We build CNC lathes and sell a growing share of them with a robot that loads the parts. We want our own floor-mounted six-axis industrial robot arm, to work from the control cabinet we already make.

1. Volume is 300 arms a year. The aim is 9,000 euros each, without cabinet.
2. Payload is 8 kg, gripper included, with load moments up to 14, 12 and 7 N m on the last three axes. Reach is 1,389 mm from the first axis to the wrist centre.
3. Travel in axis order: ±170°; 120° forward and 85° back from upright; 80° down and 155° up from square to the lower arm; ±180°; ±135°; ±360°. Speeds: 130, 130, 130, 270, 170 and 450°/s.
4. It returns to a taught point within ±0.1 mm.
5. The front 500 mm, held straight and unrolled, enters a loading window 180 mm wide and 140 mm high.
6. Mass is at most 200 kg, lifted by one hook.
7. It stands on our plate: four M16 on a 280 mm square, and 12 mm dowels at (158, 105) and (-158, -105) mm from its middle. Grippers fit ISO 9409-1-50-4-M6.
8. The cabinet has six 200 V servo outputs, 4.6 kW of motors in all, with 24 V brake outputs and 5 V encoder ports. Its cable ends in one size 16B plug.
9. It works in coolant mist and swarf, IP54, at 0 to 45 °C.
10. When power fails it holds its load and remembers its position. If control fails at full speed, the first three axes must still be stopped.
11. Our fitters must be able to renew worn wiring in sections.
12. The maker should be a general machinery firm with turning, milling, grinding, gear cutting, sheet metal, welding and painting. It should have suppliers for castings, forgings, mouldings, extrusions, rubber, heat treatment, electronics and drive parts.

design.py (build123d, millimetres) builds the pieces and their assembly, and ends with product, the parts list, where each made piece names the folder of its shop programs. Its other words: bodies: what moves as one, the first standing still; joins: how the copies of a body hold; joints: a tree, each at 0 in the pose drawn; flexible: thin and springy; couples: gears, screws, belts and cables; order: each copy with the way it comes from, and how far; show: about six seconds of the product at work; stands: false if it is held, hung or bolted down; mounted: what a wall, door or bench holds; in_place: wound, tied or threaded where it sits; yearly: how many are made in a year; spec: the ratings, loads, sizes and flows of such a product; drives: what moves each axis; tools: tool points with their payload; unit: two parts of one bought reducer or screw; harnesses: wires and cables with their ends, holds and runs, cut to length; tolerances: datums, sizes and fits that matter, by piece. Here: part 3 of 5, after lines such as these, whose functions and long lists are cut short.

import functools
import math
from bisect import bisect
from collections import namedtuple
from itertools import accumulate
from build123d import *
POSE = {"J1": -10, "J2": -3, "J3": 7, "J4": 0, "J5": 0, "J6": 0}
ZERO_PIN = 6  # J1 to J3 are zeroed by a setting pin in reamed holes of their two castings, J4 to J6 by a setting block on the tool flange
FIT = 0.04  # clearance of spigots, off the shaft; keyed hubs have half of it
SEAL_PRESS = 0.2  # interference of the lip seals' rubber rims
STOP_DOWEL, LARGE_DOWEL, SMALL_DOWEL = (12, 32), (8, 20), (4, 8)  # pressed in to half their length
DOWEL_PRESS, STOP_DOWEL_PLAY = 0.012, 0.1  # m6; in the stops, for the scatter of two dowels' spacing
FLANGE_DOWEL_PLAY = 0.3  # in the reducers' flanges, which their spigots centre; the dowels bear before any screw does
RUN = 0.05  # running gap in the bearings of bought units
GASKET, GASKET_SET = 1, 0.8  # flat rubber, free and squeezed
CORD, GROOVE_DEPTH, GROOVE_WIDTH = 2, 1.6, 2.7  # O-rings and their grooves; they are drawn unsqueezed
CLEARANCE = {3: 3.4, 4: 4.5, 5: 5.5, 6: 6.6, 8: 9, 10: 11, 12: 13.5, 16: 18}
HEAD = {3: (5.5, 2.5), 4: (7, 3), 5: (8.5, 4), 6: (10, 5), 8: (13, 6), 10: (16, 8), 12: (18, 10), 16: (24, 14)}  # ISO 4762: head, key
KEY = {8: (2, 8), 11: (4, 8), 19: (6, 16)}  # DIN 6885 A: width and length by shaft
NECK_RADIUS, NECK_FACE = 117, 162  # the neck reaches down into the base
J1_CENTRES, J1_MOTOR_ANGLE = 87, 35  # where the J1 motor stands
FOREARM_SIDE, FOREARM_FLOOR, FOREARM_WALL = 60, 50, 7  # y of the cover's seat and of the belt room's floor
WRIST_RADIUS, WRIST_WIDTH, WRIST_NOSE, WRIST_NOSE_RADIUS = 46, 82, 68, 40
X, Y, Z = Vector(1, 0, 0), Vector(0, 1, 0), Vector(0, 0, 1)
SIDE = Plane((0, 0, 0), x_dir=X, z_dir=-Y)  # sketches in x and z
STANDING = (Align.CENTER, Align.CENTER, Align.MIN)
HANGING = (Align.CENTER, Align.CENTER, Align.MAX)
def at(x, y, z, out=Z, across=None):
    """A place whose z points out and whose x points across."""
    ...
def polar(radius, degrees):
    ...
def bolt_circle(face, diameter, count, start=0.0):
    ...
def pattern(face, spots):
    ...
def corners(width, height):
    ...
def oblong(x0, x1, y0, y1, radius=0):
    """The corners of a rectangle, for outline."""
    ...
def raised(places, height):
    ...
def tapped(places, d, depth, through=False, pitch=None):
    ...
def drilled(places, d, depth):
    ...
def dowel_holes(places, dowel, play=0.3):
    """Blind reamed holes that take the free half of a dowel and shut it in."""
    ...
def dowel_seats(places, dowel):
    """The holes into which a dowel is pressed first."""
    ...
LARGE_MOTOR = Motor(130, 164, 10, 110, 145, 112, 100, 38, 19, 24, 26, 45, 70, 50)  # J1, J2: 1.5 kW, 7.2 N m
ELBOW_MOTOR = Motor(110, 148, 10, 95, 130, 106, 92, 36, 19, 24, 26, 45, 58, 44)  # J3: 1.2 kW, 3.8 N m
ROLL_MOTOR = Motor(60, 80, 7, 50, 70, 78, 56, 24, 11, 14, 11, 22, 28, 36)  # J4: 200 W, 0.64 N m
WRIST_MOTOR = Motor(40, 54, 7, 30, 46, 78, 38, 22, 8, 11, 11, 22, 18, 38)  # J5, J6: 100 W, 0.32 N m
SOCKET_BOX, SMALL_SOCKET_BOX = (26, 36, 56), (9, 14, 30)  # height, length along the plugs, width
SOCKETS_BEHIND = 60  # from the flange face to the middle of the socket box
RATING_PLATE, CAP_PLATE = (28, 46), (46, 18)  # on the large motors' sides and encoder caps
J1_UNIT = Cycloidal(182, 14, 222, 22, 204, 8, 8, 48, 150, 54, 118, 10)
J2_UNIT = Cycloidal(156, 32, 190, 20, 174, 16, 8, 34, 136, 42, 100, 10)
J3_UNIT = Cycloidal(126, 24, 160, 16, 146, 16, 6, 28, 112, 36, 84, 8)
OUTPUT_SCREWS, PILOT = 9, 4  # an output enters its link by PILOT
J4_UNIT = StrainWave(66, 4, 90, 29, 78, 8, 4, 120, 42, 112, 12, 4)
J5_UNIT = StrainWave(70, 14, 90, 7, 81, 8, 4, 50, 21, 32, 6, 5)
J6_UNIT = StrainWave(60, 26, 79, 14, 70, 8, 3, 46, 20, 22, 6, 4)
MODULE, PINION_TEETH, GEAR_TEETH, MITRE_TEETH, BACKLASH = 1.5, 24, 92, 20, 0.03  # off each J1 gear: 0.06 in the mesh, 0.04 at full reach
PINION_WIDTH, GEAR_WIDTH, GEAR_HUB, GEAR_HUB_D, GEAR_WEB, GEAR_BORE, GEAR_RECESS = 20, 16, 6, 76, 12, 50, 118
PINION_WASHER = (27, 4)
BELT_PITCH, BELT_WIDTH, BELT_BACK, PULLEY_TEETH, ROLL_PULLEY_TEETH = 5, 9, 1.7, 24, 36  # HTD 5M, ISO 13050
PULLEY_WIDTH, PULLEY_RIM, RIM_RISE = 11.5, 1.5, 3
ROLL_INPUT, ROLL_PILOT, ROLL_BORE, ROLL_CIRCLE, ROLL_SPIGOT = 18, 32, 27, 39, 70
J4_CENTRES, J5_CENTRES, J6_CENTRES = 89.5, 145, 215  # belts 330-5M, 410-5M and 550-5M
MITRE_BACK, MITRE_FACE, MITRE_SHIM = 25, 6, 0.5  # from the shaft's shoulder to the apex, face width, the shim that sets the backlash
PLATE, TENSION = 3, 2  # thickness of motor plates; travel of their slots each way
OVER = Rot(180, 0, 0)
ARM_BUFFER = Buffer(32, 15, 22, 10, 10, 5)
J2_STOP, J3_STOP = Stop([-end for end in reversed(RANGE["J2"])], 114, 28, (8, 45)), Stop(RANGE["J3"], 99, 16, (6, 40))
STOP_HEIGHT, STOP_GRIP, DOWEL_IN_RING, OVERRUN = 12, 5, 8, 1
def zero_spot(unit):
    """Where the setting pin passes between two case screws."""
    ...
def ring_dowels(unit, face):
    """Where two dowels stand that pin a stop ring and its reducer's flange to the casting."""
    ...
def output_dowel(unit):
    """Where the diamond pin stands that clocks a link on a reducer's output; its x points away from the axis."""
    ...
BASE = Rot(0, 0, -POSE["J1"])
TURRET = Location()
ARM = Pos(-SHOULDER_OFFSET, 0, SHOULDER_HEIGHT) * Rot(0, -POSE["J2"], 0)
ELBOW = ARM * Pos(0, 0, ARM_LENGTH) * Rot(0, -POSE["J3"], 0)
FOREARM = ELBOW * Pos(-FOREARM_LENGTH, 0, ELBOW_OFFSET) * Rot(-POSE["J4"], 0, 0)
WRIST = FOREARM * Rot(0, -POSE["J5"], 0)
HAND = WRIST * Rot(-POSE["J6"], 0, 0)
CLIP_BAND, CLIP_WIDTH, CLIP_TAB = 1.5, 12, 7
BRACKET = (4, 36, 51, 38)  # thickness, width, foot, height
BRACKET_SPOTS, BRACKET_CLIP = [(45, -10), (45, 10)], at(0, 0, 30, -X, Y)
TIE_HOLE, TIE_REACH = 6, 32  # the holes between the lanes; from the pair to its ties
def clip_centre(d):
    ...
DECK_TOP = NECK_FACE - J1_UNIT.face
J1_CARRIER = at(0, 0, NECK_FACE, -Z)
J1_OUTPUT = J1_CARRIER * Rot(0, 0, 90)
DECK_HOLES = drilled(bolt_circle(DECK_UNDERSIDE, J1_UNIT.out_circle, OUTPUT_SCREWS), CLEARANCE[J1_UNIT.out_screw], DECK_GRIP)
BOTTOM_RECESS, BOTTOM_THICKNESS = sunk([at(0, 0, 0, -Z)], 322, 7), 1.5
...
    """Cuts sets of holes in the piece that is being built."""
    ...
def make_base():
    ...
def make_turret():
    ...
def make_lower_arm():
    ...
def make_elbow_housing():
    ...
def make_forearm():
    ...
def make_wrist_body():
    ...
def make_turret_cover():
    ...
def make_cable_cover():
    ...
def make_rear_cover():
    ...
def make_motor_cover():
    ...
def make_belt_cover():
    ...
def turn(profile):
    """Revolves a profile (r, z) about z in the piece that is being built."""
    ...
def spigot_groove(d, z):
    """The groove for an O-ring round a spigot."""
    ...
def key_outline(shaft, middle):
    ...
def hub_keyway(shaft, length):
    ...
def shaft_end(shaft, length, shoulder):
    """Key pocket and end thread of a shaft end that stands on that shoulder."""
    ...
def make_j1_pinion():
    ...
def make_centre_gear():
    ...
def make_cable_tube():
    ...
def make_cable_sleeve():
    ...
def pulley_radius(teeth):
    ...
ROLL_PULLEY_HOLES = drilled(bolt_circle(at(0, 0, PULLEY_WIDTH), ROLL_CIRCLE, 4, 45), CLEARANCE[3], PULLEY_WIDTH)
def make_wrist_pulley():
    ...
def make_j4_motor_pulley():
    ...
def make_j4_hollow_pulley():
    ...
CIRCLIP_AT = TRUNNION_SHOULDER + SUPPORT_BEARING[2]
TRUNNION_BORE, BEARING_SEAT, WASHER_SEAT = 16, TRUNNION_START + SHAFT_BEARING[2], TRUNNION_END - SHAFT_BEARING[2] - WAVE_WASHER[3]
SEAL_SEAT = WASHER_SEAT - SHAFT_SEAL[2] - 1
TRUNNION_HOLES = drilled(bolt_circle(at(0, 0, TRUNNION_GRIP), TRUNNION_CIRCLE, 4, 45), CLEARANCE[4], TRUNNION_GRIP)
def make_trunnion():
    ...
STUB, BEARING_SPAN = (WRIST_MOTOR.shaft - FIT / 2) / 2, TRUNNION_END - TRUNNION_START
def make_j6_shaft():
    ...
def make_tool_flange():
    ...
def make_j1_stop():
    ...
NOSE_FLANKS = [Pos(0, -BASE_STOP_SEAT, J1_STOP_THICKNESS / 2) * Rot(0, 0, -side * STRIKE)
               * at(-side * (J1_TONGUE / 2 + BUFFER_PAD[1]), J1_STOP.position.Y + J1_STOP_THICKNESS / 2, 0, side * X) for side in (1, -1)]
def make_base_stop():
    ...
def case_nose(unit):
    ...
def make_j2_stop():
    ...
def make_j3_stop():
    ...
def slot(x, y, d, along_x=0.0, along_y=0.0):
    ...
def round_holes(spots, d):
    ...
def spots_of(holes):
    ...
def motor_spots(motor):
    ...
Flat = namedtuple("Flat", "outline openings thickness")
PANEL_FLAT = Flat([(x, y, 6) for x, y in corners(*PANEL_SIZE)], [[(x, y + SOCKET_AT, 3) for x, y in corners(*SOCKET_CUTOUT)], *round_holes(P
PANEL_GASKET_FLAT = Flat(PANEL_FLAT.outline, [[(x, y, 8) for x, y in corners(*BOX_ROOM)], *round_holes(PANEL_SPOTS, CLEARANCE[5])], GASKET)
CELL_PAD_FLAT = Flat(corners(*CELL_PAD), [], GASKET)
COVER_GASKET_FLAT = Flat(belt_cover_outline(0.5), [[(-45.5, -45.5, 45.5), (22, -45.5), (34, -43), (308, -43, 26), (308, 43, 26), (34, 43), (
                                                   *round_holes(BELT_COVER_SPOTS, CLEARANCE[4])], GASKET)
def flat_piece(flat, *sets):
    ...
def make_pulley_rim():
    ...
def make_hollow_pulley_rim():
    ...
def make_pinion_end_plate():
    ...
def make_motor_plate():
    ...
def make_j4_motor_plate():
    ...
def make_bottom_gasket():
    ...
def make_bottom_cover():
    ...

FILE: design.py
def make_connector_panel():
    return flat_piece(PANEL_FLAT, SOCKET_THREADS, STRAP_THREADS, PANEL_EARTH, STANDOFF_HOLES)


def make_panel_gasket():
    return flat_piece(PANEL_GASKET_FLAT)


def make_cover_gasket():
    return flat_piece(COVER_GASKET_FLAT)


def angle_section(t, foot, height):
    """An L of one thickness, bent at a radius of that thickness."""
    return outline([(0, 0, 2 * t), (foot, 0), (foot, t), (t, t, t), (t, height), (0, height)], SIDE)


BRACKET_THREAD = tapped([BRACKET_CLIP], 4, BRACKET[0], through=True)


def make_clamp_bracket():
    t, width, foot, height = BRACKET
    with BuildPart() as part:
        extrude(angle_section(t, foot, height), width / 2, both=True)
        cut(drilled(pattern(at(0, 0, t), BRACKET_SPOTS), CLEARANCE[4], t), BRACKET_THREAD)
    return part.part


J4_BRACKET_AXIS = J4_CENTRES - BRIDGE_FACE
J4_BRACKET_SIDE = [(J4_BRACKET_WIDTH / 2, 20), (J4_BRACKET_WIDTH / 2 - 1.5, J4_BRACKET_AXIS + 34, 8)]
J4_BRACKET_UPRIGHT = [(-J4_BRACKET_WIDTH / 2, 0), (J4_BRACKET_WIDTH / 2, 0), *J4_BRACKET_SIDE, *((-y, *rest) for y, *rest in reversed(J4_BRACKET_SIDE))]
J4_BRACKET_SLOTS = [slot(y, J4_BRACKET_AXIS - x, d, along_y=TENSION) for spots, d in (  # for the shaft, the heads of the motor's screws, and the lock screws
    ([(0, 0)], ROLL_MOTOR.collar + 4), (motor_spots(ROLL_MOTOR), HEAD[4][0] + 1), (spots_of(J4_LOCK_THREADS), CLEARANCE[4])) for x, y in spots]


def make_j4_motor_bracket():
    with BuildPart() as part:
        extrude(angle_section(PLATE, J4_BRACKET_FOOT, 2 * J4_BRACKET_AXIS), J4_BRACKET_WIDTH / 2, both=True)
        extrude(outline(J4_BRACKET_UPRIGHT, Plane.YZ), J4_BRACKET_FOOT, mode=Mode.INTERSECT)
        extrude([outline(opening, Plane.YZ) for opening in J4_BRACKET_SLOTS], PLATE, mode=Mode.SUBTRACT)
        tab = at(J4_TAB_FACE, -J4_BRACKET_WIDTH / 2, PLATE, -Z, -X) * angle_section(PLATE, J4_TAB_FACE - J4_BRACKET_FOOT, J4_TAB_DROP + PLATE)
        extrude(tab, J4_TAB_WIDTH, dir=Y)
        cut(drilled(pattern(at(0, 0, PLATE), J4_BRACKET_SPOTS), CLEARANCE[4], PLATE), J4_TAB_CLIP)
    return part.part


def tie_holes(lanes, pitch, sides):
    """The places of the holes on those sides of each lane."""
    return sorted({tuple(round(v, 3) for v in (lane * Pos(0, side * pitch / 2, end * TIE_REACH)).position) for lane in lanes for side in sides for end in (-1, 1)})


# A tray is bent once, at x = 0; its outline begins and ends there.
Tray = namedtuple("Tray", "outline openings height upright_openings")
TURRET_TRAY_SHAPE = Tray(
    [(0, TURRET_TRAY_SPAN[0]), (10, TURRET_TRAY_SPAN[0], 2), (10, -130, 4), (90, -130, 4), (90, -70, 4), (72, -29, 4), (26, -29, 12), (26, 22, 12), (40, 40, 8), (40, 88, 4), (63, 94, 4),
     (63, 110, 4), (19, 110, 4), (19, 48, 8), (10, 36, 4), (10, TURRET_TRAY_SPAN[1], 2), (0, TURRET_TRAY_SPAN[1])],
    [*round_holes(TURRET_TRAY_SPOTS, CLEARANCE[4]), *round_holes([spot[:2] for spot in tie_holes(FOOT_LANES, TURRET_LANE, (-1, 1))], TIE_HOLE)],
    TURRET_TRAY_HEIGHT, round_holes([spot[1:] for spot in tie_holes(UPRIGHT_LANES, TURRET_LANE, (1,))], TIE_HOLE))
ELBOW_TRAY_HALF = [(0, ELBOW_TRAY_FLANGE[0] / 2), (11, ELBOW_TRAY_FLANGE[0] / 2, 3), (11, ELBOW_TRAY_SIZE[1] / 2, 4), (ELBOW_TRAY_SIZE[0], ELBOW_TRAY_SIZE[1] / 2, 4)]
ELBOW_TRAY_SHAPE = Tray([*((x, -y, *rest) for x, y, *rest in ELBOW_TRAY_HALF), *reversed(ELBOW_TRAY_HALF)],
                        round_holes([spot[:2] for spot in tie_holes(ELBOW_LANES[:-1], ELBOW_LANE, (1,))], TIE_HOLE), ELBOW_TRAY_FLANGE[1], round_holes(ELBOW_TRAY_SPOTS, CLEARANCE[4]))


def plug_tray(tray, *sets):
    reach = max(abs(v) for corner in tray.outline for v in corner[:2]) + 1
    with BuildPart() as part:
        extrude(angle_section(PLATE, reach, tray.height), reach, both=True)
        extrude(outline(tray.outline), tray.height, mode=Mode.INTERSECT)
        extrude([outline(opening) for opening in tray.openings], PLATE, mode=Mode.SUBTRACT)
        extrude([outline(opening, Plane.YZ) for opening in tray.upright_openings], PLATE, mode=Mode.SUBTRACT)
        cut(*sets)
    return part.part


def make_turret_tray():
    return plug_tray(TURRET_TRAY_SHAPE, TRAY_CLIP)


def make_elbow_tray():
    return plug_tray(ELBOW_TRAY_SHAPE)


def make_cell_pad():
    return flat_piece(CELL_PAD_FLAT)


def make_cell_strap():
    t, end, stop, tip = STRAP_THICKNESS, STRAP_LENGTH / 2, STRAP_TAB[2] / 2, CELL_D - STRAP_TAB[1]
    tab = [(stop, CELL_D, t), (stop, tip), (stop + t, tip), (stop + t, CELL_D + t, 2 * t)]
    half = [(CELL_D, CELL_D, t), (CELL_D, 0, 2 * t), (end, 0), (end, t), (CELL_D + t, t, t), (CELL_D + t, CELL_D + t, 2 * t)]
    with BuildPart() as part:
        extrude(outline(half + [(-p[0], *p[1:]) for p in reversed(half)], SIDE), STRAP_WIDTH / 2, both=True)
        extrude(outline(tab + [(-p[0], *p[1:]) for p in reversed(tab)], Plane.YZ), STRAP_TAB[0] / 2, both=True)
        with GridLocations(STRAP_BOLTS, 0, 2, 1):
            Hole(CLEARANCE[4] / 2, 2 * t)
    return part.part


# ================================================================ Bought units
def revolved(profile, *sets):
    with BuildPart() as part:
        turn(profile)
        cut(*sets)
    return part.part


def motor_rooms(motor):
    """Along the shaft: the front of the rotor, the front of the brake, the front of the encoder."""
    return -motor.plate - 6, -motor.plate - motor.stack - 14, -motor.body - 2


def motor_holes(motor):
    places = pattern(Location(), motor_spots(motor))
    return drilled(places, CLEARANCE[8], motor.plate) if motor.flange > 100 else tapped(places, 4, motor.plate, through=True)


def motor_sockets(motor):
    """The socket box on the motor's +x side: its size, its place, and the mouths for power and encoder."""
    if motor.flange > 100:
        size, place = SOCKET_BOX, at(motor.flange / 2 + SOCKET_BOX[0] / 2, 0, -SOCKETS_BEHIND, Y, X)
    else:
        size, place = SMALL_SOCKET_BOX, at(motor.flange / 2 + SMALL_SOCKET_BOX[0] / 2, 0, -50, Y if motor is WRIST_MOTOR else -Z, X)
    return size, place, [place * Pos(0, side * size[2] / 4, size[1] / 2) for side in (-1, 1)]


def make_motor_stator(motor):
    half, relief = motor.flange / 2, motor.circle / math.sqrt(8) - (8.5 if motor.flange > 100 else 2.5)
    rotor, brake, encoder = motor_rooms(motor)
    journal, gap, room = motor.collar / 2 + RUN, motor.rotor / 2 + 0.4, motor.cap / 2 - 2.5
    size, box, _ = motor_sockets(motor)
    with BuildPart() as part:
        with BuildSketch():
            Rectangle(motor.flange, motor.flange)
            Circle(motor.corner / 2, mode=Mode.INTERSECT)
        extrude(amount=-motor.body)
        with BuildSketch(Plane.XY.offset(-motor.plate)):  # room for the flange screws
            with PolarLocations(0, 4):
                add(outline(oblong(relief, 2 * half, relief, 2 * half, (half - relief) * 0.4)))
        extrude(amount=-motor.body, mode=Mode.SUBTRACT)
        with BuildSketch(Plane.XY.offset(rotor - 4), Plane.XY.offset(brake - 18)):  # joints of the end shields
            Rectangle(2 * motor.flange, 2 * motor.flange)
            Rectangle(motor.flange - 1.6, motor.flange - 1.6, mode=Mode.SUBTRACT)
        extrude(amount=motor.flange / 80, mode=Mode.SUBTRACT)
        turn([(0, 0), ((motor.spigot - FIT) / 2, 0), ((motor.spigot - FIT) / 2, 5 if motor.flange > 100 else 2.5, "c"), (0, 5 if motor.flange > 100 else 2.5)])
        turn([(0, -motor.body), (motor.cap / 2, -motor.body), (motor.cap / 2, -motor.body - motor.cap_length, motor.cap / 14), (0, -motor.body - motor.cap_length)])
        extrude(outline([(-size[0] / 2 - 2, -size[2] / 2), (size[0] / 2, -size[2] / 2, 3), (size[0] / 2, size[2] / 2, 3), (-size[0] / 2 - 2, size[2] / 2)], Plane(box)), size[1] / 2, both=True)
        add(spun([(0, 6), (journal, 6), (journal, rotor + RUN), (gap, rotor + RUN), (gap, rotor - motor.stack - RUN), (journal, rotor - motor.stack - RUN), (journal, brake), (room, brake),
                  (room, encoder + 5), (journal, encoder + 5), (journal, encoder), (room, encoder), (room, encoder + 7 - motor.cap_length), (0, encoder + 7 - motor.cap_length)]), mode=Mode.SUBTRACT)
        if motor.flange > 100:
            add(ring_groove(motor.spigot + 3, Location()), mode=Mode.SUBTRACT)
            for plate, place in ((RATING_PLATE, at(0, -half, -motor.body / 2, -Y)), (CAP_PLATE, at(0, 0, -motor.body - motor.cap_length, -Z))):
                extrude(outline([(x, y, 2) for x, y in corners(*plate)], Plane(place)), 0.8)
        cut(motor_holes(motor))
    return part.part


def make_motor_rotor(motor):
    rotor, _, encoder = motor_rooms(motor)
    collar, stub = motor.collar / 2, (motor.shaft - FIT / 2) / 2
    with BuildPart() as part:
        turn([(0, encoder - 10), (collar, encoder - 10), (collar, rotor - motor.stack), (motor.rotor / 2, rotor - motor.stack), (motor.rotor / 2, rotor), (collar, rotor),
              (collar, motor.shoulder), (stub, motor.shoulder), (stub, motor.shaft_length, "c"), (0, motor.shaft_length)])
        shaft_end(motor.shaft, motor.shaft_length - motor.shoulder, Pos(0, 0, motor.shoulder))
    return part.part


def make_motor_brake(motor):
    _, brake, encoder = motor_rooms(motor)
    return revolved(oblong(motor.collar / 2 + 0.5, motor.cap / 2 - 2.5, encoder + 5, brake))


def make_motor_encoder(motor):
    front, bore, outside = motor_rooms(motor)[2], motor.collar / 2 + 0.5, min(motor.cap / 2 - 3, 26)
    return revolved([(bore, front), (outside, front), (outside, front - 14), (0, front - 14), (0, front - 11), (bore, front - 11)])


def ring_groove(bore, face):
    """The groove for an O-ring of that bore, in a face whose z points out."""
    middle = (bore + CORD) / 2
    return spun(oblong(middle - GROOVE_WIDTH / 2, middle + GROOVE_WIDTH / 2, -GROOVE_DEPTH, 0), face)


def in_groove(face):
    return face * Pos(0, 0, -GROOVE_DEPTH / 2)


def races(radius, rows, depth):
    """A running face with a V at each row of rollers, from low z to high."""
    return [point for z in rows for point in ((radius, z - abs(depth)), (radius - depth, z), (radius, z + abs(depth)))]


def cycloidal_races(unit, gap):
    return races(unit.output / 2 + gap, (12 - unit.spigot_length, unit.nose - 9), 5)


def cycloidal_threads(unit):
    face = Pos(0, 0, unit.face)
    sets = [tapped(bolt_circle(face, unit.out_circle, OUTPUT_SCREWS), unit.out_screw, 22)]
    return sets + [tapped(bolt_circle(face, TUBE_CIRCLE, 4, 45), 4, 8)] * (unit is J1_UNIT)


def case_holes(unit):
    return drilled(bolt_circle(Pos(0, 0, unit.thickness), unit.circle, unit.count, 180 / unit.count), CLEARANCE[unit.screw], unit.thickness)


def flange_pin_holes(unit, stop):
    top = Pos(0, 0, unit.thickness)
    return [drilled(ring_dowels(unit, top), stop.dowel[0] + FLANGE_DOWEL_PLAY, unit.thickness), drilled(pattern(top, [zero_spot(unit)]), CLEARANCE[ZERO_PIN], unit.thickness)]


def make_cycloidal_case(unit, *sets):
    bore, spigot, nose = unit.output / 2 + RUN, (unit.spigot - FIT) / 2, (case_nose(unit) - FIT) / 2
    with BuildPart() as part:
        turn([(bore, unit.nose), (nose, unit.nose, "c"), (nose, unit.thickness), (unit.flange / 2, unit.thickness, "c"), (unit.flange / 2, 0, "c"), (spigot, 0),
              (spigot, -unit.spigot_length, "c"), (bore, -unit.spigot_length), *cycloidal_races(unit, RUN)])
        add(ring_groove(unit.spigot + 3, OVER), mode=Mode.SUBTRACT)
        cut(case_holes(unit), *sets)
    return part.part


CENTRE_SHAFT, CENTRE_SHAFT_BORE, CENTRE_SHAFT_END = 72, 44, 14
INPUT_STEM, INPUT_END, OUTPUT_RING = 21, 78, 43
CARRIER_WAY = Pos(-GREASE_WAY_AT, 0, J1_UNIT.face)


def make_cycloidal_output(unit):
    outside, back = (unit.output - FIT) / 2, 2 - unit.spigot_length
    if unit is J1_UNIT:
        socket = CENTRE_SHAFT / 2 + RUN
        inside = [(socket, back), *races(socket, [2], -4), (socket, CENTRE_SHAFT_END + 1), (TUBE_D / 2, CENTRE_SHAFT_END + 1), (TUBE_D / 2, unit.face, "c")]
    else:
        inside = [(INPUT_STEM / 2 + 0.5, back), (INPUT_STEM / 2 + 0.5, unit.face)]
    with BuildPart() as part:
        turn([(outside, back), *cycloidal_races(unit, -FIT / 2), (outside, unit.face, "c"), *reversed(inside)])
        add(ring_groove(OUTPUT_RING, Pos(0, 0, unit.face)), mode=Mode.SUBTRACT)
        cut(*cycloidal_threads(unit), dowel_seats([output_dowel(unit)], LARGE_DOWEL))
        if unit is J1_UNIT:
            add(ring_groove(GREASE_RING, CARRIER_WAY), mode=Mode.SUBTRACT)
            cut(drilled([CARRIER_WAY], GREASE_WAY, unit.face - back))
    return part.part


CENTRE_SHAFT_FACE = NECK_FACE - CENTRE_GEAR.position.Z
CENTRE_SHAFT_THREADS = tapped(pattern(at(0, 0, CENTRE_SHAFT_FACE, -Z), spots_of(GEAR_HOLES)), 5, 10)


def make_centre_shaft():
    r, pilot, face = CENTRE_SHAFT / 2, (GEAR_BORE - FIT) / 2, CENTRE_SHAFT_FACE
    return revolved([(CENTRE_SHAFT_BORE / 2, face - 6), (pilot, face - 6, "c"), (pilot, face), (r, face), *races(r, [2], -4), (r, CENTRE_SHAFT_END), (CENTRE_SHAFT_BORE / 2, CENTRE_SHAFT_END)], CENTRE_SHAFT_THREADS)


@functools.cache
def make_input_gear():
    """The sun gear of a cycloidal reducer, in the frame of its motor. A cone of 20 degrees leads its sleeve into the lip seal."""
    motor, sleeve, start = LARGE_MOTOR, INPUT_SEAL[0] / 2, 6
    with BuildPart() as part:
        turn([(motor.collar / 2 + 1, start), (sleeve, start, "c"), (sleeve, motor.shaft_length + 1), (sleeve - 1.5, motor.shaft_length + 5),
              (INPUT_STEM / 2, motor.shaft_length + 5), (INPUT_STEM / 2, INPUT_END),
              (CLEARANCE[6] / 2, INPUT_END), (CLEARANCE[6] / 2, motor.shaft_length), (motor.shaft / 2, motor.shaft_length), (motor.shaft / 2, motor.shoulder + 1, "c"), (motor.collar / 2 + 1, motor.shoulder + 1)])
        hub_keyway(motor.shaft, motor.shaft_length)
    return part.part


# Strain wave units: the case holds the circular spline and the crossed roller bearing, the output the flexspline cup, the input the wave generator.
J4_CASE_THREADS = tapped(bolt_circle(OVER, J4_UNIT.circle, J4_UNIT.count, 22.5), J4_UNIT.screw, 10)
J4_INPUT_THREADS = tapped(bolt_circle(at(0, 0, -ROLL_INPUT, -Z), ROLL_CIRCLE, 4, 45), 3, 8.5)
J4_OUTPUT_HOLES = drilled(bolt_circle(at(0, 0, J4_UNIT.thickness + 1, -Z), J4_UNIT.out_circle, J4_UNIT.out_count, 15), CLEARANCE[J4_UNIT.out_screw], J4_UNIT.face - J4_UNIT.thickness - 1)
ROLL_SHAFT, ROLL_CUP, ROLL_RACE = 23, 31, 42  # radii


def make_j4_reducer_case():
    unit, spigot = J4_UNIT, (J4_UNIT.spigot - FIT) / 2
    return revolved([(ROLL_SHAFT + RUN, -unit.spigot_length), (spigot, -unit.spigot_length, "c"), (spigot, 0), (unit.flange / 2, 0), (unit.flange / 2, unit.thickness), (ROLL_RACE, unit.thickness),
                     *races(ROLL_RACE, [34], 3), (ROLL_RACE, 38), (ROLL_CUP + 1.5, 38), (ROLL_CUP + 1.5, 3 - RUN), (ROLL_SHAFT + RUN, 3 - RUN)], J4_CASE_THREADS)


def make_j4_reducer_output():
    unit, spigot, back = J4_UNIT, (ROLL_SPIGOT - FIT) / 2, J4_UNIT.thickness + 1
    return revolved([(ROLL_BORE / 2, unit.face + 3), (spigot, unit.face + 3, "c"), (spigot, unit.face), (unit.output / 2, unit.face), (unit.output / 2, back), (ROLL_RACE + RUN, back),
                     *races(ROLL_RACE + RUN, [34], 3), (ROLL_RACE + RUN, 39), (ROLL_CUP + 1, 39), (ROLL_CUP + 1, 4), (ROLL_CUP + RUN, 4), (ROLL_CUP + RUN, 38 + RUN), (ROLL_BORE / 2, 38 + RUN)],
                    J4_OUTPUT_HOLES, dowel_seats([output_dowel(unit)], SMALL_DOWEL))


def make_j4_reducer_input():
    pilot = (ROLL_PILOT - FIT) / 2
    return revolved([(ROLL_BORE / 2, -ROLL_INPUT - 4), (pilot, -ROLL_INPUT - 4, "c"), (pilot, -ROLL_INPUT), (ROLL_SHAFT, -ROLL_INPUT), (ROLL_SHAFT, 3), (ROLL_CUP, 3), (ROLL_CUP, 14),
                     (ROLL_BORE / 2 + 4, 14), (ROLL_BORE / 2 + 4, 38), (ROLL_BORE / 2, 38)], J4_INPUT_THREADS)


def strain_wave_threads(unit):
    start, depth = (30, 9.5) if unit is J5_UNIT else (0, 8)
    return tapped(bolt_circle(Pos(0, 0, unit.face), unit.out_circle, unit.out_count, start), unit.out_screw, depth)


def wave_generator(unit):
    """Where the wave generator begins and ends, and the shoulder of the input shaft."""
    return (-5, 3, FOREARM_FLOOR - PULLEY_SEAT) if unit is J5_UNIT else (-21, -12, MITRE_BACK - WRIST_NOSE)


def make_wrist_reducer_case(unit):
    start, _, shoulder = wave_generator(unit)
    bore, spigot, flange, shaft = unit.output / 2 + RUN, (unit.spigot - FIT) / 2, unit.flange / 2, SHAFT_COLLAR / 2 + RUN
    if unit is J5_UNIT:
        top, outside = 0, [(24, shoulder + 1), (24, -unit.thickness), (flange, -unit.thickness), (flange, 0), (spigot, 0), (spigot, 14, "c")]
    else:
        top, outside = unit.thickness, [(16, shoulder + 4), (16, -unit.spigot_length), (spigot, -unit.spigot_length, "c"), (spigot, 0), (flange, 0), (flange, 14, "c")]
    with BuildPart() as part:
        turn([(shaft, shoulder + (1 if unit is J5_UNIT else 4)), *outside, (bore, 14), *reversed(races(bore, [9], -3)), (bore, start - RUN), (shaft, start - RUN)])
        cut(drilled(bolt_circle(Pos(0, 0, top), unit.circle, unit.count, 22.5), CLEARANCE[unit.screw], unit.thickness))
        if unit is J6_UNIT:
            add(spigot_groove(unit.spigot, J6_RING_AT), mode=Mode.SUBTRACT)
    return part.part


def make_wrist_reducer_output(unit):
    start, end, _ = wave_generator(unit)
    r, pilot = (unit.output - FIT) / 2, (FLANGE_PILOT - FIT) / 2
    nose = [(pilot, unit.face), (pilot, unit.face + 3, "c"), (0, unit.face + 3)] if unit is J6_UNIT else [(0, unit.face)]
    with BuildPart() as part:
        turn([(r - 1, start + 1), (r, start + 1), *races(r, [9], -3), (r, unit.face, "c"), *nose, (0, end + RUN), (6, end + RUN), (6, 6), (r - 1, 6)])
        cut(strain_wave_threads(unit), dowel_holes([output_dowel(unit)], SMALL_DOWEL))
        if unit is J5_UNIT:
            add(ring_groove(WRIST_RING, Pos(0, 0, unit.face)), mode=Mode.SUBTRACT)
    return part.part


def input_shoulder(unit):
    return at(0, 0, wave_generator(unit)[2], -Z)


def make_wrist_reducer_input(unit):
    start, end, shoulder = wave_generator(unit)
    cam = unit.output / 2 - 1 - 2 * RUN
    with BuildPart() as part:
        turn([(0, shoulder - HUB_SEAT), (STUB, shoulder - HUB_SEAT, "c"), (STUB, shoulder), (SHAFT_COLLAR / 2, shoulder), (SHAFT_COLLAR / 2, start), (cam, start), (cam, end), (0, end)])
        shaft_end(WRIST_MOTOR.shaft, HUB_SEAT, input_shoulder(unit))
    return part.part


def make_mitre_gear():
    """A straight mitre gear, cut to order. Origin on the shaft's shoulder, behind its shim."""
    pitch, slope = MODULE * MITRE_TEETH / 2, math.sqrt(0.5)
    cone, apex = pitch / slope, Vector(0, 0, MITRE_BACK)
    inner = 1 - MITRE_FACE / cone
    spot = lambda rise, share: ((pitch + rise * slope) * share, MITRE_BACK - (pitch - rise * slope) * share)
    flank = [(-1.25 * MODULE, 0.72), (-0.6 * MODULE, 0.95), (0, 1.24), (0.5 * MODULE, 1.6), (1.2 * MODULE, 2.25)]  # height over the pitch cone, half width of the gap
    gap = [Vector(spot(rise, 1)[0], side * half, spot(rise, 1)[1]) for side in (-1, 1) for rise, half in flank[::side]]
    cutter = Solid.make_loft([Wire.make_polygon([apex + (p - apex) * share for p in gap]) for share in (inner - 0.1, 1.1)], ruled=True)
    bore, front = WRIST_MOTOR.shaft / 2, PULLEY_WIDTH
    with BuildPart() as part:
        turn([(bore, MITRE_SHIM, "c"), (SHAFT_COLLAR / 2, MITRE_SHIM), (SHAFT_COLLAR / 2, 1), (11, 1), (11, spot(-3, 1)[1]), spot(-3, 1), spot(MODULE, 1), spot(MODULE, inner), spot(-3, inner),
              (spot(-3, inner)[0] - 1, front), (bore, front)])
        add([cutter.rotate(Axis.Z, 360 * (k + 0.5) / MITRE_TEETH) for k in range(MITRE_TEETH)], mode=Mode.SUBTRACT)
        hub_keyway(WRIST_MOTOR.shaft, front)
    return part.part


def make_mitre_shim():
    return revolved(oblong(WRIST_MOTOR.shaft / 2 + RUN, SHAFT_COLLAR / 2, 0, MITRE_SHIM))


def make_belt(centres, teeth):
    """The back of a toothed belt, from a motor pulley at x = centres round a pulley at the origin; without its teeth"""
    def loop(grow):
        large, small = pulley_radius(teeth) + grow, pulley_radius(PULLEY_TEETH) + grow
        angle = math.degrees(math.acos((large - small) / centres))
        a, b = ([Vector(x, 0) + Vector(*polar(r, side * angle)) for side in (1, -1)] for x, r in ((0, large), (centres, small)))
        return Wire([Edge.make_three_point_arc(a[0], (-large, 0), a[1]), Edge.make_line(a[1], b[1]), Edge.make_three_point_arc(b[1], (centres + small, 0), b[0]), Edge.make_line(b[0], a[0])])
    with BuildPart() as part:
        extrude(Face(loop(BELT_BACK), [loop(0)]), BELT_WIDTH, dir=Z)
    return part.part


@functools.cache
def make_key(shaft):
    """DIN 6885 A; the origin is on the shaft's axis."""
    with BuildPart() as part:
        extrude(key_outline(shaft, Location()), KEY[shaft][0])
    return part.part


def ball_race(size, gap=0):
    """Where a ball bearing's rings meet."""
    bore, outside, width = size
    radius = bore / 2 + 0.16 * (outside - bore) + gap
    return [(radius, 0), *races(radius, [width / 2] * (size == SUPPORT_BEARING), -width / 4), (radius, width)]


def make_bearing_inner(size):
    bore, _, width = size
    return revolved([(bore / 2, 0, "c"), *ball_race(size), (bore / 2, width, "c")])


def make_bearing_outer(size):
    _, outside, width = size
    return revolved([(outside / 2, 0, "c"), (outside / 2, width, "c"), *reversed(ball_race(size, RUN))])


def make_dowel(size):
    d, length = size[0] + DOWEL_PRESS, size[1]
    return revolved([(0, -length / 2), (d / 2, -length / 2, "c"), (d / 2, length / 2, "c"), (0, length / 2)])


def make_diamond_pin(size):
    """Its free half slides, and is relieved toward the axis, so that the pilot alone centres the link."""
    d, half = size[0], size[1] / 2
    shank, head = (d + DOWEL_PRESS) / 2, (d - FIT / 2) / 2
    with BuildPart() as part:
        turn([(0, 0), (head, 0), (head, half, "c"), (0, half)])
        extrude(outline([(0.4 * d, 0), (0, 0.6 * d), (-0.4 * d, 0), (0, -0.6 * d)]), half, mode=Mode.INTERSECT)
        turn([(0, -half), (shank, -half, "c"), (shank, 0), (0, 0)])
    return part.part


def make_wave_washer():
    """Three waves, which stand 0.2 into the faces that they press on."""
    bore, outside, t, height = WAVE_WASHER
    rise = lambda angle: (height - t) / 2 + ((height - t) / 2 + 0.2) * math.cos(math.radians(3 * angle))
    with BuildPart() as part:
        for start in (0, 180):
            loft([outline(oblong(bore / 2, outside / 2, rise(angle), rise(angle) + t), SIDE.rotated((0, 0, angle))) for angle in range(start, start + 181, 10)])
    return part.part


def make_circlip():
    groove, thickness, _ = CIRCLIP
    with BuildPart() as part:
        turn(oblong(groove / 2, groove / 2 + 4.4, 0, thickness))
        with Locations((groove / 2, 0, 0)):
            Box(12, 3, 10, mode=Mode.SUBTRACT)
    return part.part


def make_lip_seal(size):
    shaft, outside, width = size[0] / 2, (size[1] + SEAL_PRESS) / 2, size[2]
    return revolved([(shaft + 1, 0), (outside, 0), (outside, width, "c"), (outside - 1.5, width), (outside - 1.5, 1.5), (shaft + 2, 1.5), (shaft + 2, width - 1), (shaft + 1, width - 1), (shaft - 0.2, width - 2.5), (shaft + 1, 2)])


def make_o_ring(bore):
    with BuildPart() as part:
        Torus((bore + CORD) / 2, CORD / 2)
    return part.part


def socket_head(profile, key, depth):
    with BuildPart() as part:
        turn(profile)
        with BuildSketch(Plane.XY.offset(profile[-1][1])):
            RegularPolygon(key / 2, 6, major_radius=False)
        extrude(amount=-depth, mode=Mode.SUBTRACT)
    return part.part


@functools.cache
def make_cap_screw(d, length):
    head, key = HEAD[d]
    return socket_head([(0, -length), (d / 2, -length, "c"), (d / 2, 0), (head / 2, 0), (head / 2, d, "c"), (0, d)], key, 0.55 * d)


@functools.cache
def make_end_screw(washer=0):
    """ISO 7380 M3 x 8, bare or with a captive washer of that diameter."""
    under = [(1.5, -PULLEY_RIM), (washer / 2, -PULLEY_RIM), (washer / 2, 0)] if washer else [(1.5, 0)]
    return socket_head([(0, -8), (1.5, -8, "c"), *under, (2.85, 0), (2.85, 0.25), (2.6, 0.66), (1.3, 1.65), (0, 1.65)], 2, 1)


@functools.cache
def make_grease_plug(d):
    return socket_head([(0, -8), (d / 2, -8, "c"), (d / 2, 0), (d / 2 + 2, 0), (d / 2 + 2, 3, "c"), (0, 3)], d / 2, 3.5)


EYE_SHANK = 20.5


def make_lifting_eye():
    """DIN 580, M12."""
    r, collar, outside, bore, height = EYE_THREAD.d / 2, 15, 27, 15, 53
    with BuildPart() as part:
        turn([(0, -EYE_SHANK), (r, -EYE_SHANK, "c"), (r, 0), (collar, 0), (collar, 4, 1.5), (r + 1, 10), (0, 10)])
        add(Solid.make_torus((outside + bore) / 2, (outside - bore) / 2, Plane(at(0, 0, height - outside, X, Z))).split(Plane.XY.offset(1)))
    return part.part


def make_base_buffer():
    return flat_piece(Flat(corners(BUFFER_PAD[0], J1_STOP_THICKNESS), [], BUFFER_PAD[1]))


def make_buffer(size):
    bore, core, recess = CLEARANCE[size.screw] / 2, (size.core - FIT) / 2, HEAD[size.screw][0] / 2 + 0.5
    return revolved([(bore, -size.spigot), (core, -size.spigot, "c"), (core, 0), (size.d / 2, 0), (size.d / 2, size.height, 1.5), (recess, size.height), (recess, size.grip), (bore, size.grip)])


@functools.cache
def make_cable_clip(d):
    centre = clip_centre(d)
    with BuildPart() as part:
        with BuildSketch(SIDE):
            add(outline(oblong(-5.5, centre.X, 0, CLIP_BAND)))
            with Locations((centre.X, centre.Z)):
                Circle(d / 2 + CLIP_BAND - 0.1)
                Circle(d / 2, mode=Mode.SUBTRACT)
        extrude(amount=CLIP_WIDTH / 2, both=True)
        Hole(CLEARANCE[4] / 2, 2 * CLIP_BAND)
    return part.part


GLAND_HEIGHT, GLAND_NUT, GLAND_BEND = 20, 4, 20
ELBOW_FITTING = Pos(GLAND_BEND, 0, GLAND_NUT + GLAND_BEND) * Rot(0, 90, 0)


def make_gland(thread, holes, bent=False):
    """A cable gland or conduit fitting, straight or swept through a right angle; its thread points to -z. holes: y and diameter of what it closes on."""
    outside = thread / 2 + 2.5
    way, mouth = (thread - 7) / 2, ELBOW_FITTING if bent else Location()
    with BuildPart() as part:
        turn([(0, -8), (thread / 2, -8, "c"), (thread / 2, 0), (0, 0)])
        with BuildSketch():
            RegularPolygon(outside + 0.3, 6, major_radius=False)
        extrude(amount=GLAND_NUT)
        add(spun([(0, 0), (outside - 1, 0), (outside - 1, 8), (outside, 8), (outside, GLAND_HEIGHT, 2), (0, GLAND_HEIGHT)], mouth))
        if bent:
            with BuildSketch(Plane.XY.offset(GLAND_NUT)):
                Circle(outside - 1.5)
                Circle(way, mode=Mode.SUBTRACT)
            revolve(axis=Axis((GLAND_BEND, 0, GLAND_NUT), Y), revolution_arc=90)
        add(spun(oblong(0, way, -9, GLAND_NUT)), mode=Mode.SUBTRACT)
        add(spun(oblong(0, way, 0, 8), mouth), mode=Mode.SUBTRACT)
        cut(*(drilled([mouth * Pos(0, y, GLAND_HEIGHT)], d, GLAND_HEIGHT - 8) for y, d in holes))
    return part.part


def make_base_socket():
    """Bulkhead housing of the heavy-duty connector, with its two locking levers."""
    length, width = SOCKET_CUTOUT
    with BuildPart() as part:
        extrude(outline([(x, y, 5) for x, y in corners(SOCKET_BOLTS[0] + 11, SOCKET_BOLTS[1] + 12)]), 4)
        extrude(outline([(x, y, 5) for x, y in corners(length + 10, width + 7)]), 28)
        extrude(outline(corners(4 * INSERT_AT, width - 2)), 28, mode=Mode.SUBTRACT)
        for side in (-1, 1):
            extrude(outline([(side * 28, 8, 4), (side * 40, 8, 4), (side * 46, 30), (side * 46, 42, 2), (side * 40, 42, 2), (side * 28, 22, 4)], SIDE), width / 2 + 6, both=True)
        with Locations((0, 0, 28)):
            Box(length + 6, width + 7, 20, align=STANDING, mode=Mode.SUBTRACT)
            Box(4 * INSERT_AT, width - 2, 28, align=HANGING, mode=Mode.SUBTRACT)
        with Locations(EARTH_LUGS):
            Box(2.5, 8, INSERT_DEPTH + 3, align=HANGING)
        cut(drilled(pattern(Pos(0, 0, 4), corners(*SOCKET_BOLTS)), CLEARANCE[4], 4))
    return part.part


def make_socket_insert():
    with BuildPart() as part:
        with Locations((0, 0, -INSERT_DEPTH)):
            Box(2 * INSERT_AT - 2, SOCKET_CUTOUT[1] - 2, INSERT_DEPTH + 24, align=STANDING)
        with Locations((0, 0, 24)), GridLocations(4.5, 4.5, 7, 6):
            Hole(1.2, 8)
    return part.part


def make_standoff():
    return revolved(oblong(1.5, STANDOFF_HOLES.d / 2, 0, STANDOFF))


def make_cell():
    return revolved([(0, -CELL_LENGTH / 2), (CELL_D / 2, -CELL_LENGTH / 2, 1.5), (CELL_D / 2, CELL_LENGTH / 2, 1.5), (0, CELL_LENGTH / 2)])


def make_encoder_board():
    return flat_piece(Flat(corners(*BOARD_SIZE), round_holes(corners(*BOARD_BOLTS), 3.2), BOARD_THICKNESS))

# ================================================================ Assembly
def on(link, holes, grip=0):
    """The places of the heads of screws that go into a set of holes."""
    return [link * place for place in raised(holes.places, grip)]


MOTORS = {"J1": (LARGE_MOTOR, TURRET * J1_MOTOR), "J2": (LARGE_MOTOR, TURRET * J2_MOTOR), "J3": (ELBOW_MOTOR, ELBOW * J3_MOTOR), "J4": (ROLL_MOTOR, ELBOW * J4_MOTOR),
          "J5": (WRIST_MOTOR, FOREARM * MOTOR_PLATES[0]), "J6": (WRIST_MOTOR, FOREARM * MOTOR_PLATES[1])}
M1, M2, M3, M4, M5, M6 = (place for _, place in MOTORS.values())
ON_PANEL, PINION = BASE * PANEL, M1 * Pos(0, 0, LARGE_MOTOR.shoulder)
GEAR_TURN = Rot(0, 0, J1_MOTOR_ANGLE + 180 / GEAR_TEETH)
TUBE = BASE * Pos(0, 0, DECK_TOP)
PULLEYS = [FOREARM * place for place in WRIST_PULLEYS]
RIMS = raised([*PULLEYS, ELBOW * J4_PULLEY], PULLEY_WIDTH)
BELT_LIFT = Pos(0, 0, (PULLEY_WIDTH + PULLEY_RIM - BELT_WIDTH) / 2)
J6_SHAFT = WRIST * MITRES[0] * OVER
J6_INPUT = WRIST * MITRES[1] * input_shoulder(J6_UNIT).inverse()
TRUNK_CLIPS = [BASE * BASE_BRACKET * BRACKET_CLIP, *on(TURRET, TURRET_CLIP)]
CONDUIT_CLIPS = on(ARM, ARM_CLIPS)
BUNDLE_CLIPS = [*on(TURRET_TRAY, TRAY_CLIP), *on(ELBOW * J4_BRACKET, J4_TAB_CLIP)]
WRIST_CLIPS = [ELBOW * ELBOW_BRACKET * BRACKET_CLIP, *on(FOREARM, FOREARM_CLIP)]
GLANDS = [*on(TURRET, J2_GLAND), *on(ELBOW * BACK_FACE, J3_GLAND)]
INLET = ELBOW * POD * POD_INLET.places[0]
CELL_PADS = [ON_PANEL * STRAP * at(0, side * CELL_LENGTH / 2, CELL_D - STRAP_TAB[1] + CELL_PAD[1] / 2, side * Y) for side in (-1, 1)]
CELLS = [ON_PANEL * STRAP * at(side * CELL_D / 2, 0, CELL_D / 2, -Y) for side in (-1, 1)]
INSERTS = pattern(ON_PANEL * SOCKET, [(INSERT_AT, 0), (-INSERT_AT, 0)])
OUTPUTS = [(BASE * J1_OUTPUT, J1_UNIT), (ARM * J2_OUTPUT, J2_UNIT), (ARM * J3_OUTPUT, J3_UNIT),
           (ELBOW * J4_CASE * Rot(0, 0, POSE["J4"]), J4_UNIT), (WRIST * J5_CASE, J5_UNIT), (HAND * J6_CASE, J6_UNIT)]
# No anvil reaches behind the J5 and J6 outputs, so their pins are pressed into the bare wrist body and tool flange, and slide into the reducers.
DOWELS = [place * output_dowel(unit) * (OVER if unit in (J5_UNIT, J6_UNIT) else Location()) for place, unit in OUTPUTS]

SCREWS = {  # ISO 4762, class 12.9, with thread lock: body, size, length, places
    "J1 case screw": ("turret", 8, 35, on(TURRET, J1_CASE_THREADS, J1_UNIT.thickness)),
    "J1 output screw": ("base", 10, 35, on(BASE, DECK_HOLES)),
    "Cable tube screw": ("base", 4, 10, on(TUBE, TUBE_HOLES)),
    "Centre gear screw": ("J1 input", 5, 20, on(GEAR_TURN * CENTRE_GEAR, GEAR_HOLES)),
    "J1 motor screw": ("turret", 8, 20, on(TURRET, J1_MOTOR_SEATS[1], LARGE_MOTOR.plate)),
    "J1 pinion screw": ("J1 rotor", 6, 16, [PINION * Pos(0, 0, PINION_WIDTH + PINION_WASHER[1])]),
    "J1 stop screw": ("turret", 10, 40, on(TURRET, J1_STOP_THREADS, J1_STOP_THICKNESS)),
    "Base stop screw": ("base", 10, 35, on(BASE, BASE_STOP_THREADS, BASE_STOP_GRIP)),
    "Base bracket screw": ("base", 4, 10, on(BASE, BASE_BRACKET_THREADS, BRACKET[0])),
    "Turret cover screw": ("turret", 5, 20, on(TURRET, COVER_THREADS, COVER_GRIP)),
    "J2 case screw": ("turret", 8, 40, on(TURRET, J2_CASE_SEATS[1], J2_UNIT.thickness + STOP_GRIP)),
    "J2 motor screw": ("turret", 8, 20, on(TURRET, J2_MOTOR_SEATS[1], LARGE_MOTOR.plate)),
    "J2 input screw": ("J2 rotor", 6, 45, [M2 * Pos(0, 0, INPUT_END)]),
    "J2 output screw": ("lower arm", 10, 35, on(ARM, J2_HUB_SEATS[1])),
    "Arm buffer screw": ("lower arm", 10, 30, raised([ARM * place for place in ARM_BUFFERS], ARM_BUFFER.grip)),
    "Cable cover screw": ("lower arm", 4, 10, on(ARM, DUCT_THREADS, DUCT_GRIP)),
    "J3 output screw": ("lower arm", 8, 30, on(ARM, J3_HUB_SEATS[1])),
    "J3 case screw": ("elbow", 6, 35, on(ELBOW, J3_CASE_SEATS[1], J3_UNIT.thickness + STOP_GRIP)),
    "J3 motor screw": ("elbow", 8, 25, on(ELBOW, J3_MOTOR_SEATS[1], ELBOW_MOTOR.plate)),
    "J3 input screw": ("J3 rotor", 6, 45, [M3 * Pos(0, 0, INPUT_END)]),
    "J4 case screw": ("elbow", 4, 20, [place * OVER for place in on(ELBOW, J4_CASE_HOLES, -BULKHEAD)]),
    "J4 pulley screw": ("J4 input", 3, 20, on(ELBOW * ROLL_PULLEY, ROLL_PULLEY_HOLES, PULLEY_RIM)),
    "J4 motor screw": ("elbow", 4, 10, on(M4, motor_holes(ROLL_MOTOR), PLATE)),
    "J4 lock screw": ("elbow", 4, 6, on(M4, J4_LOCK_THREADS, PLATE)),
    "J4 bracket screw": ("elbow", 4, 10, on(ELBOW, BRIDGE_THREADS, PLATE)),
    "Motor cover screw": ("elbow", 4, 12, on(ELBOW, POD_THREADS, POD_GRIP)),
    "Elbow bracket screw": ("elbow", 4, 10, on(ELBOW, ELBOW_BRACKET_THREADS, BRACKET[0])),
    "Rear cover screw": ("elbow", 5, 60, on(ELBOW, BACK_THREADS, REAR_GRIP)),
    "J4 output screw": ("forearm", 4, 25, on(OUTPUTS[3][0], J4_OUTPUT_HOLES)),
    "J5 case screw": ("forearm", 4, 14, on(FOREARM, J5_CASE_THREADS, J5_UNIT.thickness)),
    "J5 motor screw": ("forearm", 4, 10, on(M5, motor_holes(WRIST_MOTOR), PLATE)),
    "J6 motor screw": ("forearm", 4, 10, on(M6, motor_holes(WRIST_MOTOR), PLATE)),
    "J5 plate screw": ("forearm", 4, 10, on(FOREARM, PLATE_THREADS[0], PLATE)),
    "J6 plate screw": ("forearm", 4, 10, on(FOREARM, PLATE_THREADS[1], PLATE)),
    "J5 cover screw": ("forearm", 4, 12, on(FOREARM, CHEEK_THREADS[0], GASKET_SET + BELT_COVER_GRIP)),
    "J6 cover screw": ("forearm", 4, 12, on(FOREARM, CHEEK_THREADS[1], GASKET_SET + BELT_COVER_GRIP)),
    "J5 output screw": ("wrist", 5, 14, [place * OVER for place in on(WRIST, J5_SIDE[2], -WRIST_GRIP)]),
    "Trunnion screw": ("wrist", 4, 12, on(WRIST * TRUNNION, TRUNNION_HOLES)),
    "J6 case screw": ("wrist", 3, 20, on(WRIST, J6_SIDE[1], J6_UNIT.thickness)),
    "Flange screw": ("flange", 4, 12, on(HAND * TOOL_FLANGE, FLANGE_HOLES)),
    "Bottom cover screw": ("base", 4, 10, on(BASE, BOTTOM_THREADS, GASKET_SET + BOTTOM_THICKNESS)),
    "Panel screw": ("base", 5, 14, on(BASE, BOX_THREADS, GASKET_SET + PANEL_THICKNESS)),
    "Socket screw": ("base", 4, 8, on(ON_PANEL, SOCKET_THREADS, 4)),
    "Strap screw": ("base", 4, 6, on(ON_PANEL, STRAP_THREADS, STRAP_THICKNESS)),
    "Board screw": ("base", 3, 6, pattern(ON_PANEL * BOARD * Pos(0, 0, BOARD_THICKNESS), corners(*BOARD_BOLTS))),
    "Earth screw": ("base", 5, 8, on(BASE, EARTH_THREADS)),
    "Panel earth screw": ("base", 5, 6, on(ON_PANEL, PANEL_EARTH)),
    "Outer earth screw": ("base", 6, 8, on(BASE, OUTER_EARTH)),
    "Arm earth screw": ("lower arm", 4, 6, on(ARM, ARM_EARTH)),
    "Base clip screw": ("base", 4, 8, raised(TRUNK_CLIPS[:1], CLIP_BAND)),
    "Turret clip screw": ("turret", 4, 8, raised(TRUNK_CLIPS[1:2], CLIP_BAND)),
    "Arm clip screw": ("lower arm", 4, 8, on(ARM, ARM_CLIPS, CLIP_BAND)),
    "Elbow clip screw": ("elbow", 4, 6, raised(WRIST_CLIPS[:1], CLIP_BAND)),
    "Forearm clip screw": ("forearm", 4, 8, raised(WRIST_CLIPS[1:], CLIP_BAND)),
    "Turret tray screw": ("turret", 4, 10, on(TURRET, TURRET_TRAY_THREADS, PLATE)),
    "Elbow tray screw": ("elbow", 4, 10, on(ELBOW, ELBOW_TRAY_THREADS, PLATE)),
    "Tray clip screw": ("turret", 4, 6, raised(BUNDLE_CLIPS[:1], CLIP_BAND)),
    "Inlet clip screw": ("elbow", 4, 6, raised(BUNDLE_CLIPS[1:], CLIP_BAND)),
}


def each(places, piece):
    return [place * piece for place in places]


def dowels(link, seats, size):
    """Dowels that stand on the floors of their holes."""
    return each(on(link, seats, size[1] / 2 - seats.depth), make_dowel(size))


def screws(name):
    _, d, length, places = SCREWS[name]
    return each(places, make_cap_screw(d, length))


if __name__ == "__main__":
    assembly = Compound(children=[
        BASE * make_base(),  # Base-1
        TURRET * make_turret(),  # Turret-1
        TURRET * make_turret_cover(),  # Turret cover-1
        ARM * make_lower_arm(),  # Lower arm-1
        ARM * DUCT * make_cable_cover(),  # Cable cover-1
        ELBOW * make_elbow_housing(),  # Elbow housing-1
        ELBOW * BACK_FACE * make_rear_cover(),  # Rear cover-1
        ELBOW * POD * make_motor_cover(),  # Motor cover-1
        FOREARM * make_forearm(),  # Forearm-1
        *each([FOREARM * p for p in raised(CHEEKS, GASKET_SET)], make_belt_cover()),  # Belt cover
        *each([FOREARM * p for p in raised(CHEEKS, (GASKET_SET - GASKET) / 2)], make_cover_gasket()),  # Cover gasket
        WRIST * make_wrist_body(),  # Wrist body-1
        HAND * TOOL_FLANGE * make_tool_flange(),  # Tool flange-1
        *each([M1, M2], make_motor_stator(LARGE_MOTOR)),  # Large motor
        *each([M1, M2], make_motor_rotor(LARGE_MOTOR)),  # Large motor rotor
        *each([M1, M2], make_motor_brake(LARGE_MOTOR)),  # Large motor brake
        *each([M1, M2], make_motor_encoder(LARGE_MOTOR)),  # Large motor encoder
        M3 * make_motor_stator(ELBOW_MOTOR),  # J3 motor-1
        M3 * make_motor_rotor(ELBOW_MOTOR),  # J3 motor rotor-1
        M3 * make_motor_brake(ELBOW_MOTOR),  # J3 motor brake-1
        M3 * make_motor_encoder(ELBOW_MOTOR),  # J3 motor encoder-1
        M4 * make_motor_stator(ROLL_MOTOR),  # J4 motor-1
        M4 * make_motor_rotor(ROLL_MOTOR),  # J4 motor rotor-1
        M4 * make_motor_brake(ROLL_MOTOR),  # J4 motor brake-1
        M4 * make_motor_encoder(ROLL_MOTOR),  # J4 motor encoder-1
        *each([M5, M6], make_motor_stator(WRIST_MOTOR)),  # Wrist motor
        *each([M5, M6], make_motor_rotor(WRIST_MOTOR)),  # Wrist motor rotor
        *each([M5, M6], make_motor_brake(WRIST_MOTOR)),  # Wrist motor brake
        *each([M5, M6], make_motor_encoder(WRIST_MOTOR)),  # Wrist motor encoder
        J1_SEAT * make_cycloidal_case(J1_UNIT),  # J1 reducer case-1
        BASE * J1_OUTPUT * make_cycloidal_output(J1_UNIT),  # J1 reducer output-1
        GEAR_TURN * J1_CARRIER * make_centre_shaft(),  # J1 reducer input-1
        J2_CASE * make_cycloidal_case(J2_UNIT, *flange_pin_holes(J2_UNIT, J2_STOP)),  # J2 reducer case-1
        ARM * J2_OUTPUT * make_cycloidal_output(J2_UNIT),  # J2 reducer output-1
        M2 * make_input_gear(),  # J2 reducer input-1
        ELBOW * J3_CASE * make_cycloidal_case(J3_UNIT, *flange_pin_holes(J3_UNIT, J3_STOP)),  # J3 reducer case-1
        ARM * J3_OUTPUT * make_cycloidal_output(J3_UNIT),  # J3 reducer output-1
        M3 * make_input_gear(),  # J3 reducer input-1
        ELBOW * J4_CASE * make_j4_reducer_case(),  # J4 reducer case-1
        ELBOW * J4_CASE * Rot(0, 0, POSE["J4"]) * make_j4_reducer_output(),  # J4 reducer output-1
        ELBOW * J4_CASE * make_j4_reducer_input(),  # J4 reducer input-1
        FOREARM * J5_CASE * make_wrist_reducer_case(J5_UNIT),  # J5 reducer case-1
        WRIST * J5_CASE * make_wrist_reducer_output(J5_UNIT),  # J5 reducer output-1
        FOREARM * J5_CASE * make_wrist_reducer_input(J5_UNIT),  # J5 reducer input-1
        WRIST * J6_CASE * make_wrist_reducer_case(J6_UNIT),  # J6 reducer case-1
        HAND * J6_CASE * make_wrist_reducer_output(J6_UNIT),  # J6 reducer output-1
        J6_INPUT * make_wrist_reducer_input(J6_UNIT),  # J6 reducer input-1
        GEAR_TURN * CENTRE_GEAR * make_centre_gear(),  # Centre gear-1
        PINION * make_j1_pinion(),  # J1 pinion-1
        PINION * Pos(0, 0, PINION_WIDTH) * make_pinion_end_plate(),  # Pinion end plate-1
        TUBE * make_cable_tube(),  # Cable tube-1
        FOREARM * ROLL_FACE * Pos(0, 0, -3) * make_cable_sleeve(),  # Cable sleeve-1
        J1_STOP * make_j1_stop(),  # J1 stop-1
        J2_CASE * Pos(0, 0, J2_UNIT.thickness) * make_j2_stop(),  # J2 stop-1
        ELBOW * J3_CASE * Pos(0, 0, J3_UNIT.thickness) * make_j3_stop(),  # J3 stop-1
        BASE * BASE_STOP * make_base_stop(),  # Base stop-1
        *each([BASE * BASE_STOP * p for p in NOSE_FLANKS], make_base_buffer()),  # Base buffer
        *each([ARM * p for p in ARM_BUFFERS], make_buffer(ARM_BUFFER)),  # Arm buffer
        *each(on(TURRET, J1_STOP_DOWELS), make_dowel(STOP_DOWEL)),  # Stop dowel
        *dowels(TURRET, J2_PIN_SEATS[0], J2_STOP.dowel),  # J2 ring dowel
        *dowels(ELBOW, J3_PIN_SEATS[0], J3_STOP.dowel),  # J3 ring dowel
        EYE_THREAD.places[0] * make_lifting_eye(),  # Lifting eye-1
        *each(DOWELS[:3], make_diamond_pin(LARGE_DOWEL)),  # Large dowel
        *each(DOWELS[3:], make_diamond_pin(SMALL_DOWEL)),  # Small dowel
        M4 * make_j4_motor_plate(),  # J4 motor plate-1
        ELBOW * J4_BRACKET * make_j4_motor_bracket(),  # J4 motor bracket-1
        ELBOW * J4_PULLEY * make_j4_motor_pulley(),  # J4 motor pulley-1
        ELBOW * ROLL_PULLEY * make_j4_hollow_pulley(),  # J4 hollow pulley-1
        ELBOW * ROLL_PULLEY * Pos(0, 0, PULLEY_WIDTH) * make_hollow_pulley_rim(),  # Hollow pulley rim-1
        *each([M5, M6], make_motor_plate()),  # Motor plate
        *each(PULLEYS, make_wrist_pulley()),  # Wrist pulley
        *each(RIMS, make_pulley_rim()),  # Pulley rim
        *each(raised(RIMS, PULLEY_RIM), make_end_screw()),  # Pulley screw
        ELBOW * ROLL_PULLEY * BELT_LIFT * make_belt(J4_CENTRES, ROLL_PULLEY_TEETH),  # J4 belt-1
        FOREARM * at(0, PULLEY_SEAT, 0, Y) * BELT_LIFT * make_belt(J5_CENTRES, PULLEY_TEETH),  # J5 belt-1
        FOREARM * at(0, -PULLEY_SEAT, 0, -Y) * BELT_LIFT * make_belt(J6_CENTRES, PULLEY_TEETH),  # J6 belt-1
        WRIST * TRUNNION * make_trunnion(),  # Trunnion-1
        J6_SHAFT * make_j6_shaft(),  # J6 shaft-1
        *each([WRIST * p for p in MITRES], make_mitre_gear()),  # Mitre gear
        *each([WRIST * p for p in MITRES], make_mitre_shim()),  # Mitre shim
        *each([WRIST * p for p in raised(MITRES, PULLEY_WIDTH + PULLEY_RIM)], make_end_screw(12)),  # Mitre screw
        WRIST * TRUNNION * Pos(0, 0, TRUNNION_SHOULDER) * make_bearing_inner(SUPPORT_BEARING),  # Support bearing inner-1
        WRIST * TRUNNION * Pos(0, 0, TRUNNION_SHOULDER) * make_bearing_outer(SUPPORT_BEARING),  # Support bearing outer-1
        WRIST * TRUNNION * Pos(0, 0, CIRCLIP_AT) * make_circlip(),  # Circlip-1
        *each([J6_SHAFT, J6_SHAFT * Pos(0, 0, BEARING_SPAN - SHAFT_BEARING[2])], make_bearing_inner(SHAFT_BEARING)),  # Shaft bearing inner
        *each([J6_SHAFT, J6_SHAFT * Pos(0, 0, BEARING_SPAN - SHAFT_BEARING[2])], make_bearing_outer(SHAFT_BEARING)),  # Shaft bearing outer
        *each(raised([M1, M2, M3], (LARGE_MOTOR.shoulder + LARGE_MOTOR.shaft_length) / 2), make_key(LARGE_MOTOR.shaft)),  # Motor key
        ELBOW * J4_PULLEY * Pos(0, 0, HUB_SEAT / 2) * make_key(ROLL_MOTOR.shaft),  # J4 key-1
        *each(raised([*PULLEYS, *(WRIST * p for p in MITRES)], HUB_SEAT / 2), make_key(WRIST_MOTOR.shaft)),  # Wrist key
        J1_SEAL_SEAT.places[0] * Pos(0, 0, -TUBE_SEAL[2]) * make_lip_seal(TUBE_SEAL),  # Tube seal-1
        *each(raised([M2, M3], 7), make_lip_seal(INPUT_SEAL)),  # Input seal
        WRIST * TRUNNION * Pos(0, 0, SEAL_SEAT + SHAFT_SEAL[2]) * OVER * make_lip_seal(SHAFT_SEAL),  # Shaft seal-1
        WRIST * TRUNNION * Pos(0, 0, WASHER_SEAT) * make_wave_washer(),  # Wave washer-1
        in_groove(J1_SEAT * OVER) * make_o_ring(J1_UNIT.spigot + 3),  # J1 case O-ring-1
        in_groove(J2_CASE * OVER) * make_o_ring(J2_UNIT.spigot + 3),  # J2 case O-ring-1
        in_groove(ELBOW * J3_CASE * OVER) * make_o_ring(J3_UNIT.spigot + 3),  # J3 case O-ring-1
        *each([in_groove(M1), in_groove(M2)], make_o_ring(LARGE_MOTOR.spigot + 3)),  # Large motor O-ring
        in_groove(M3) * make_o_ring(ELBOW_MOTOR.spigot + 3),  # J3 motor O-ring-1
        *each([in_groove(p) for p in (TUBE * OVER, ARM * J2_OUTPUT * Pos(0, 0, J2_UNIT.face), ARM * J3_OUTPUT * Pos(0, 0, J3_UNIT.face))], make_o_ring(OUTPUT_RING)),  # Output O-ring
        in_groove(BASE * J1_OUTPUT * CARRIER_WAY) * make_o_ring(GREASE_RING),  # Outlet O-ring-1
        *each([in_groove(WRIST * J5_CASE * Pos(0, 0, J5_UNIT.face)), WRIST * TRUNNION * Pos(0, 0, TRUNNION_RING_AT)], make_o_ring(WRIST_RING)),  # Wrist O-ring
        WRIST * J6_CASE * Pos(0, 0, J6_RING_AT) * make_o_ring(J6_RING),  # J6 case O-ring-1
        *each([*on(TURRET, J2_PLUGS), *on(ELBOW, J3_PLUGS), *on(ARM, J2_HUB_SEATS[4]), *on(ARM, J3_HUB_SEATS[4]), *on(WRIST, WRIST_PLUGS)], make_grease_plug(J2_PLUGS.d)),  # Grease plug
        *each(on(TURRET, J1_INLET), make_grease_plug(J1_INLET.d)),  # Inlet plug
        *each(on(BASE, J1_OUTLET), make_grease_plug(J1_OUTLET.d)),  # Outlet plug
        BASE * BOTTOM * Pos(0, 0, GASKET_SET) * make_bottom_cover(),  # Bottom cover-1
        BASE * BOTTOM * Pos(0, 0, (GASKET_SET - GASKET) / 2) * make_bottom_gasket(),  # Bottom gasket-1
        ON_PANEL * make_connector_panel(),  # Connector panel-1
        BASE * BOX_FACE * Pos(0, 0, (GASKET_SET - GASKET) / 2) * make_panel_gasket(),  # Panel gasket-1
        ON_PANEL * SOCKET * make_base_socket(),  # Base socket-1
        *each(INSERTS, make_socket_insert()),  # Socket insert
        *each(on(ON_PANEL, STANDOFF_HOLES, -PANEL_THICKNESS), make_standoff()),  # Standoff
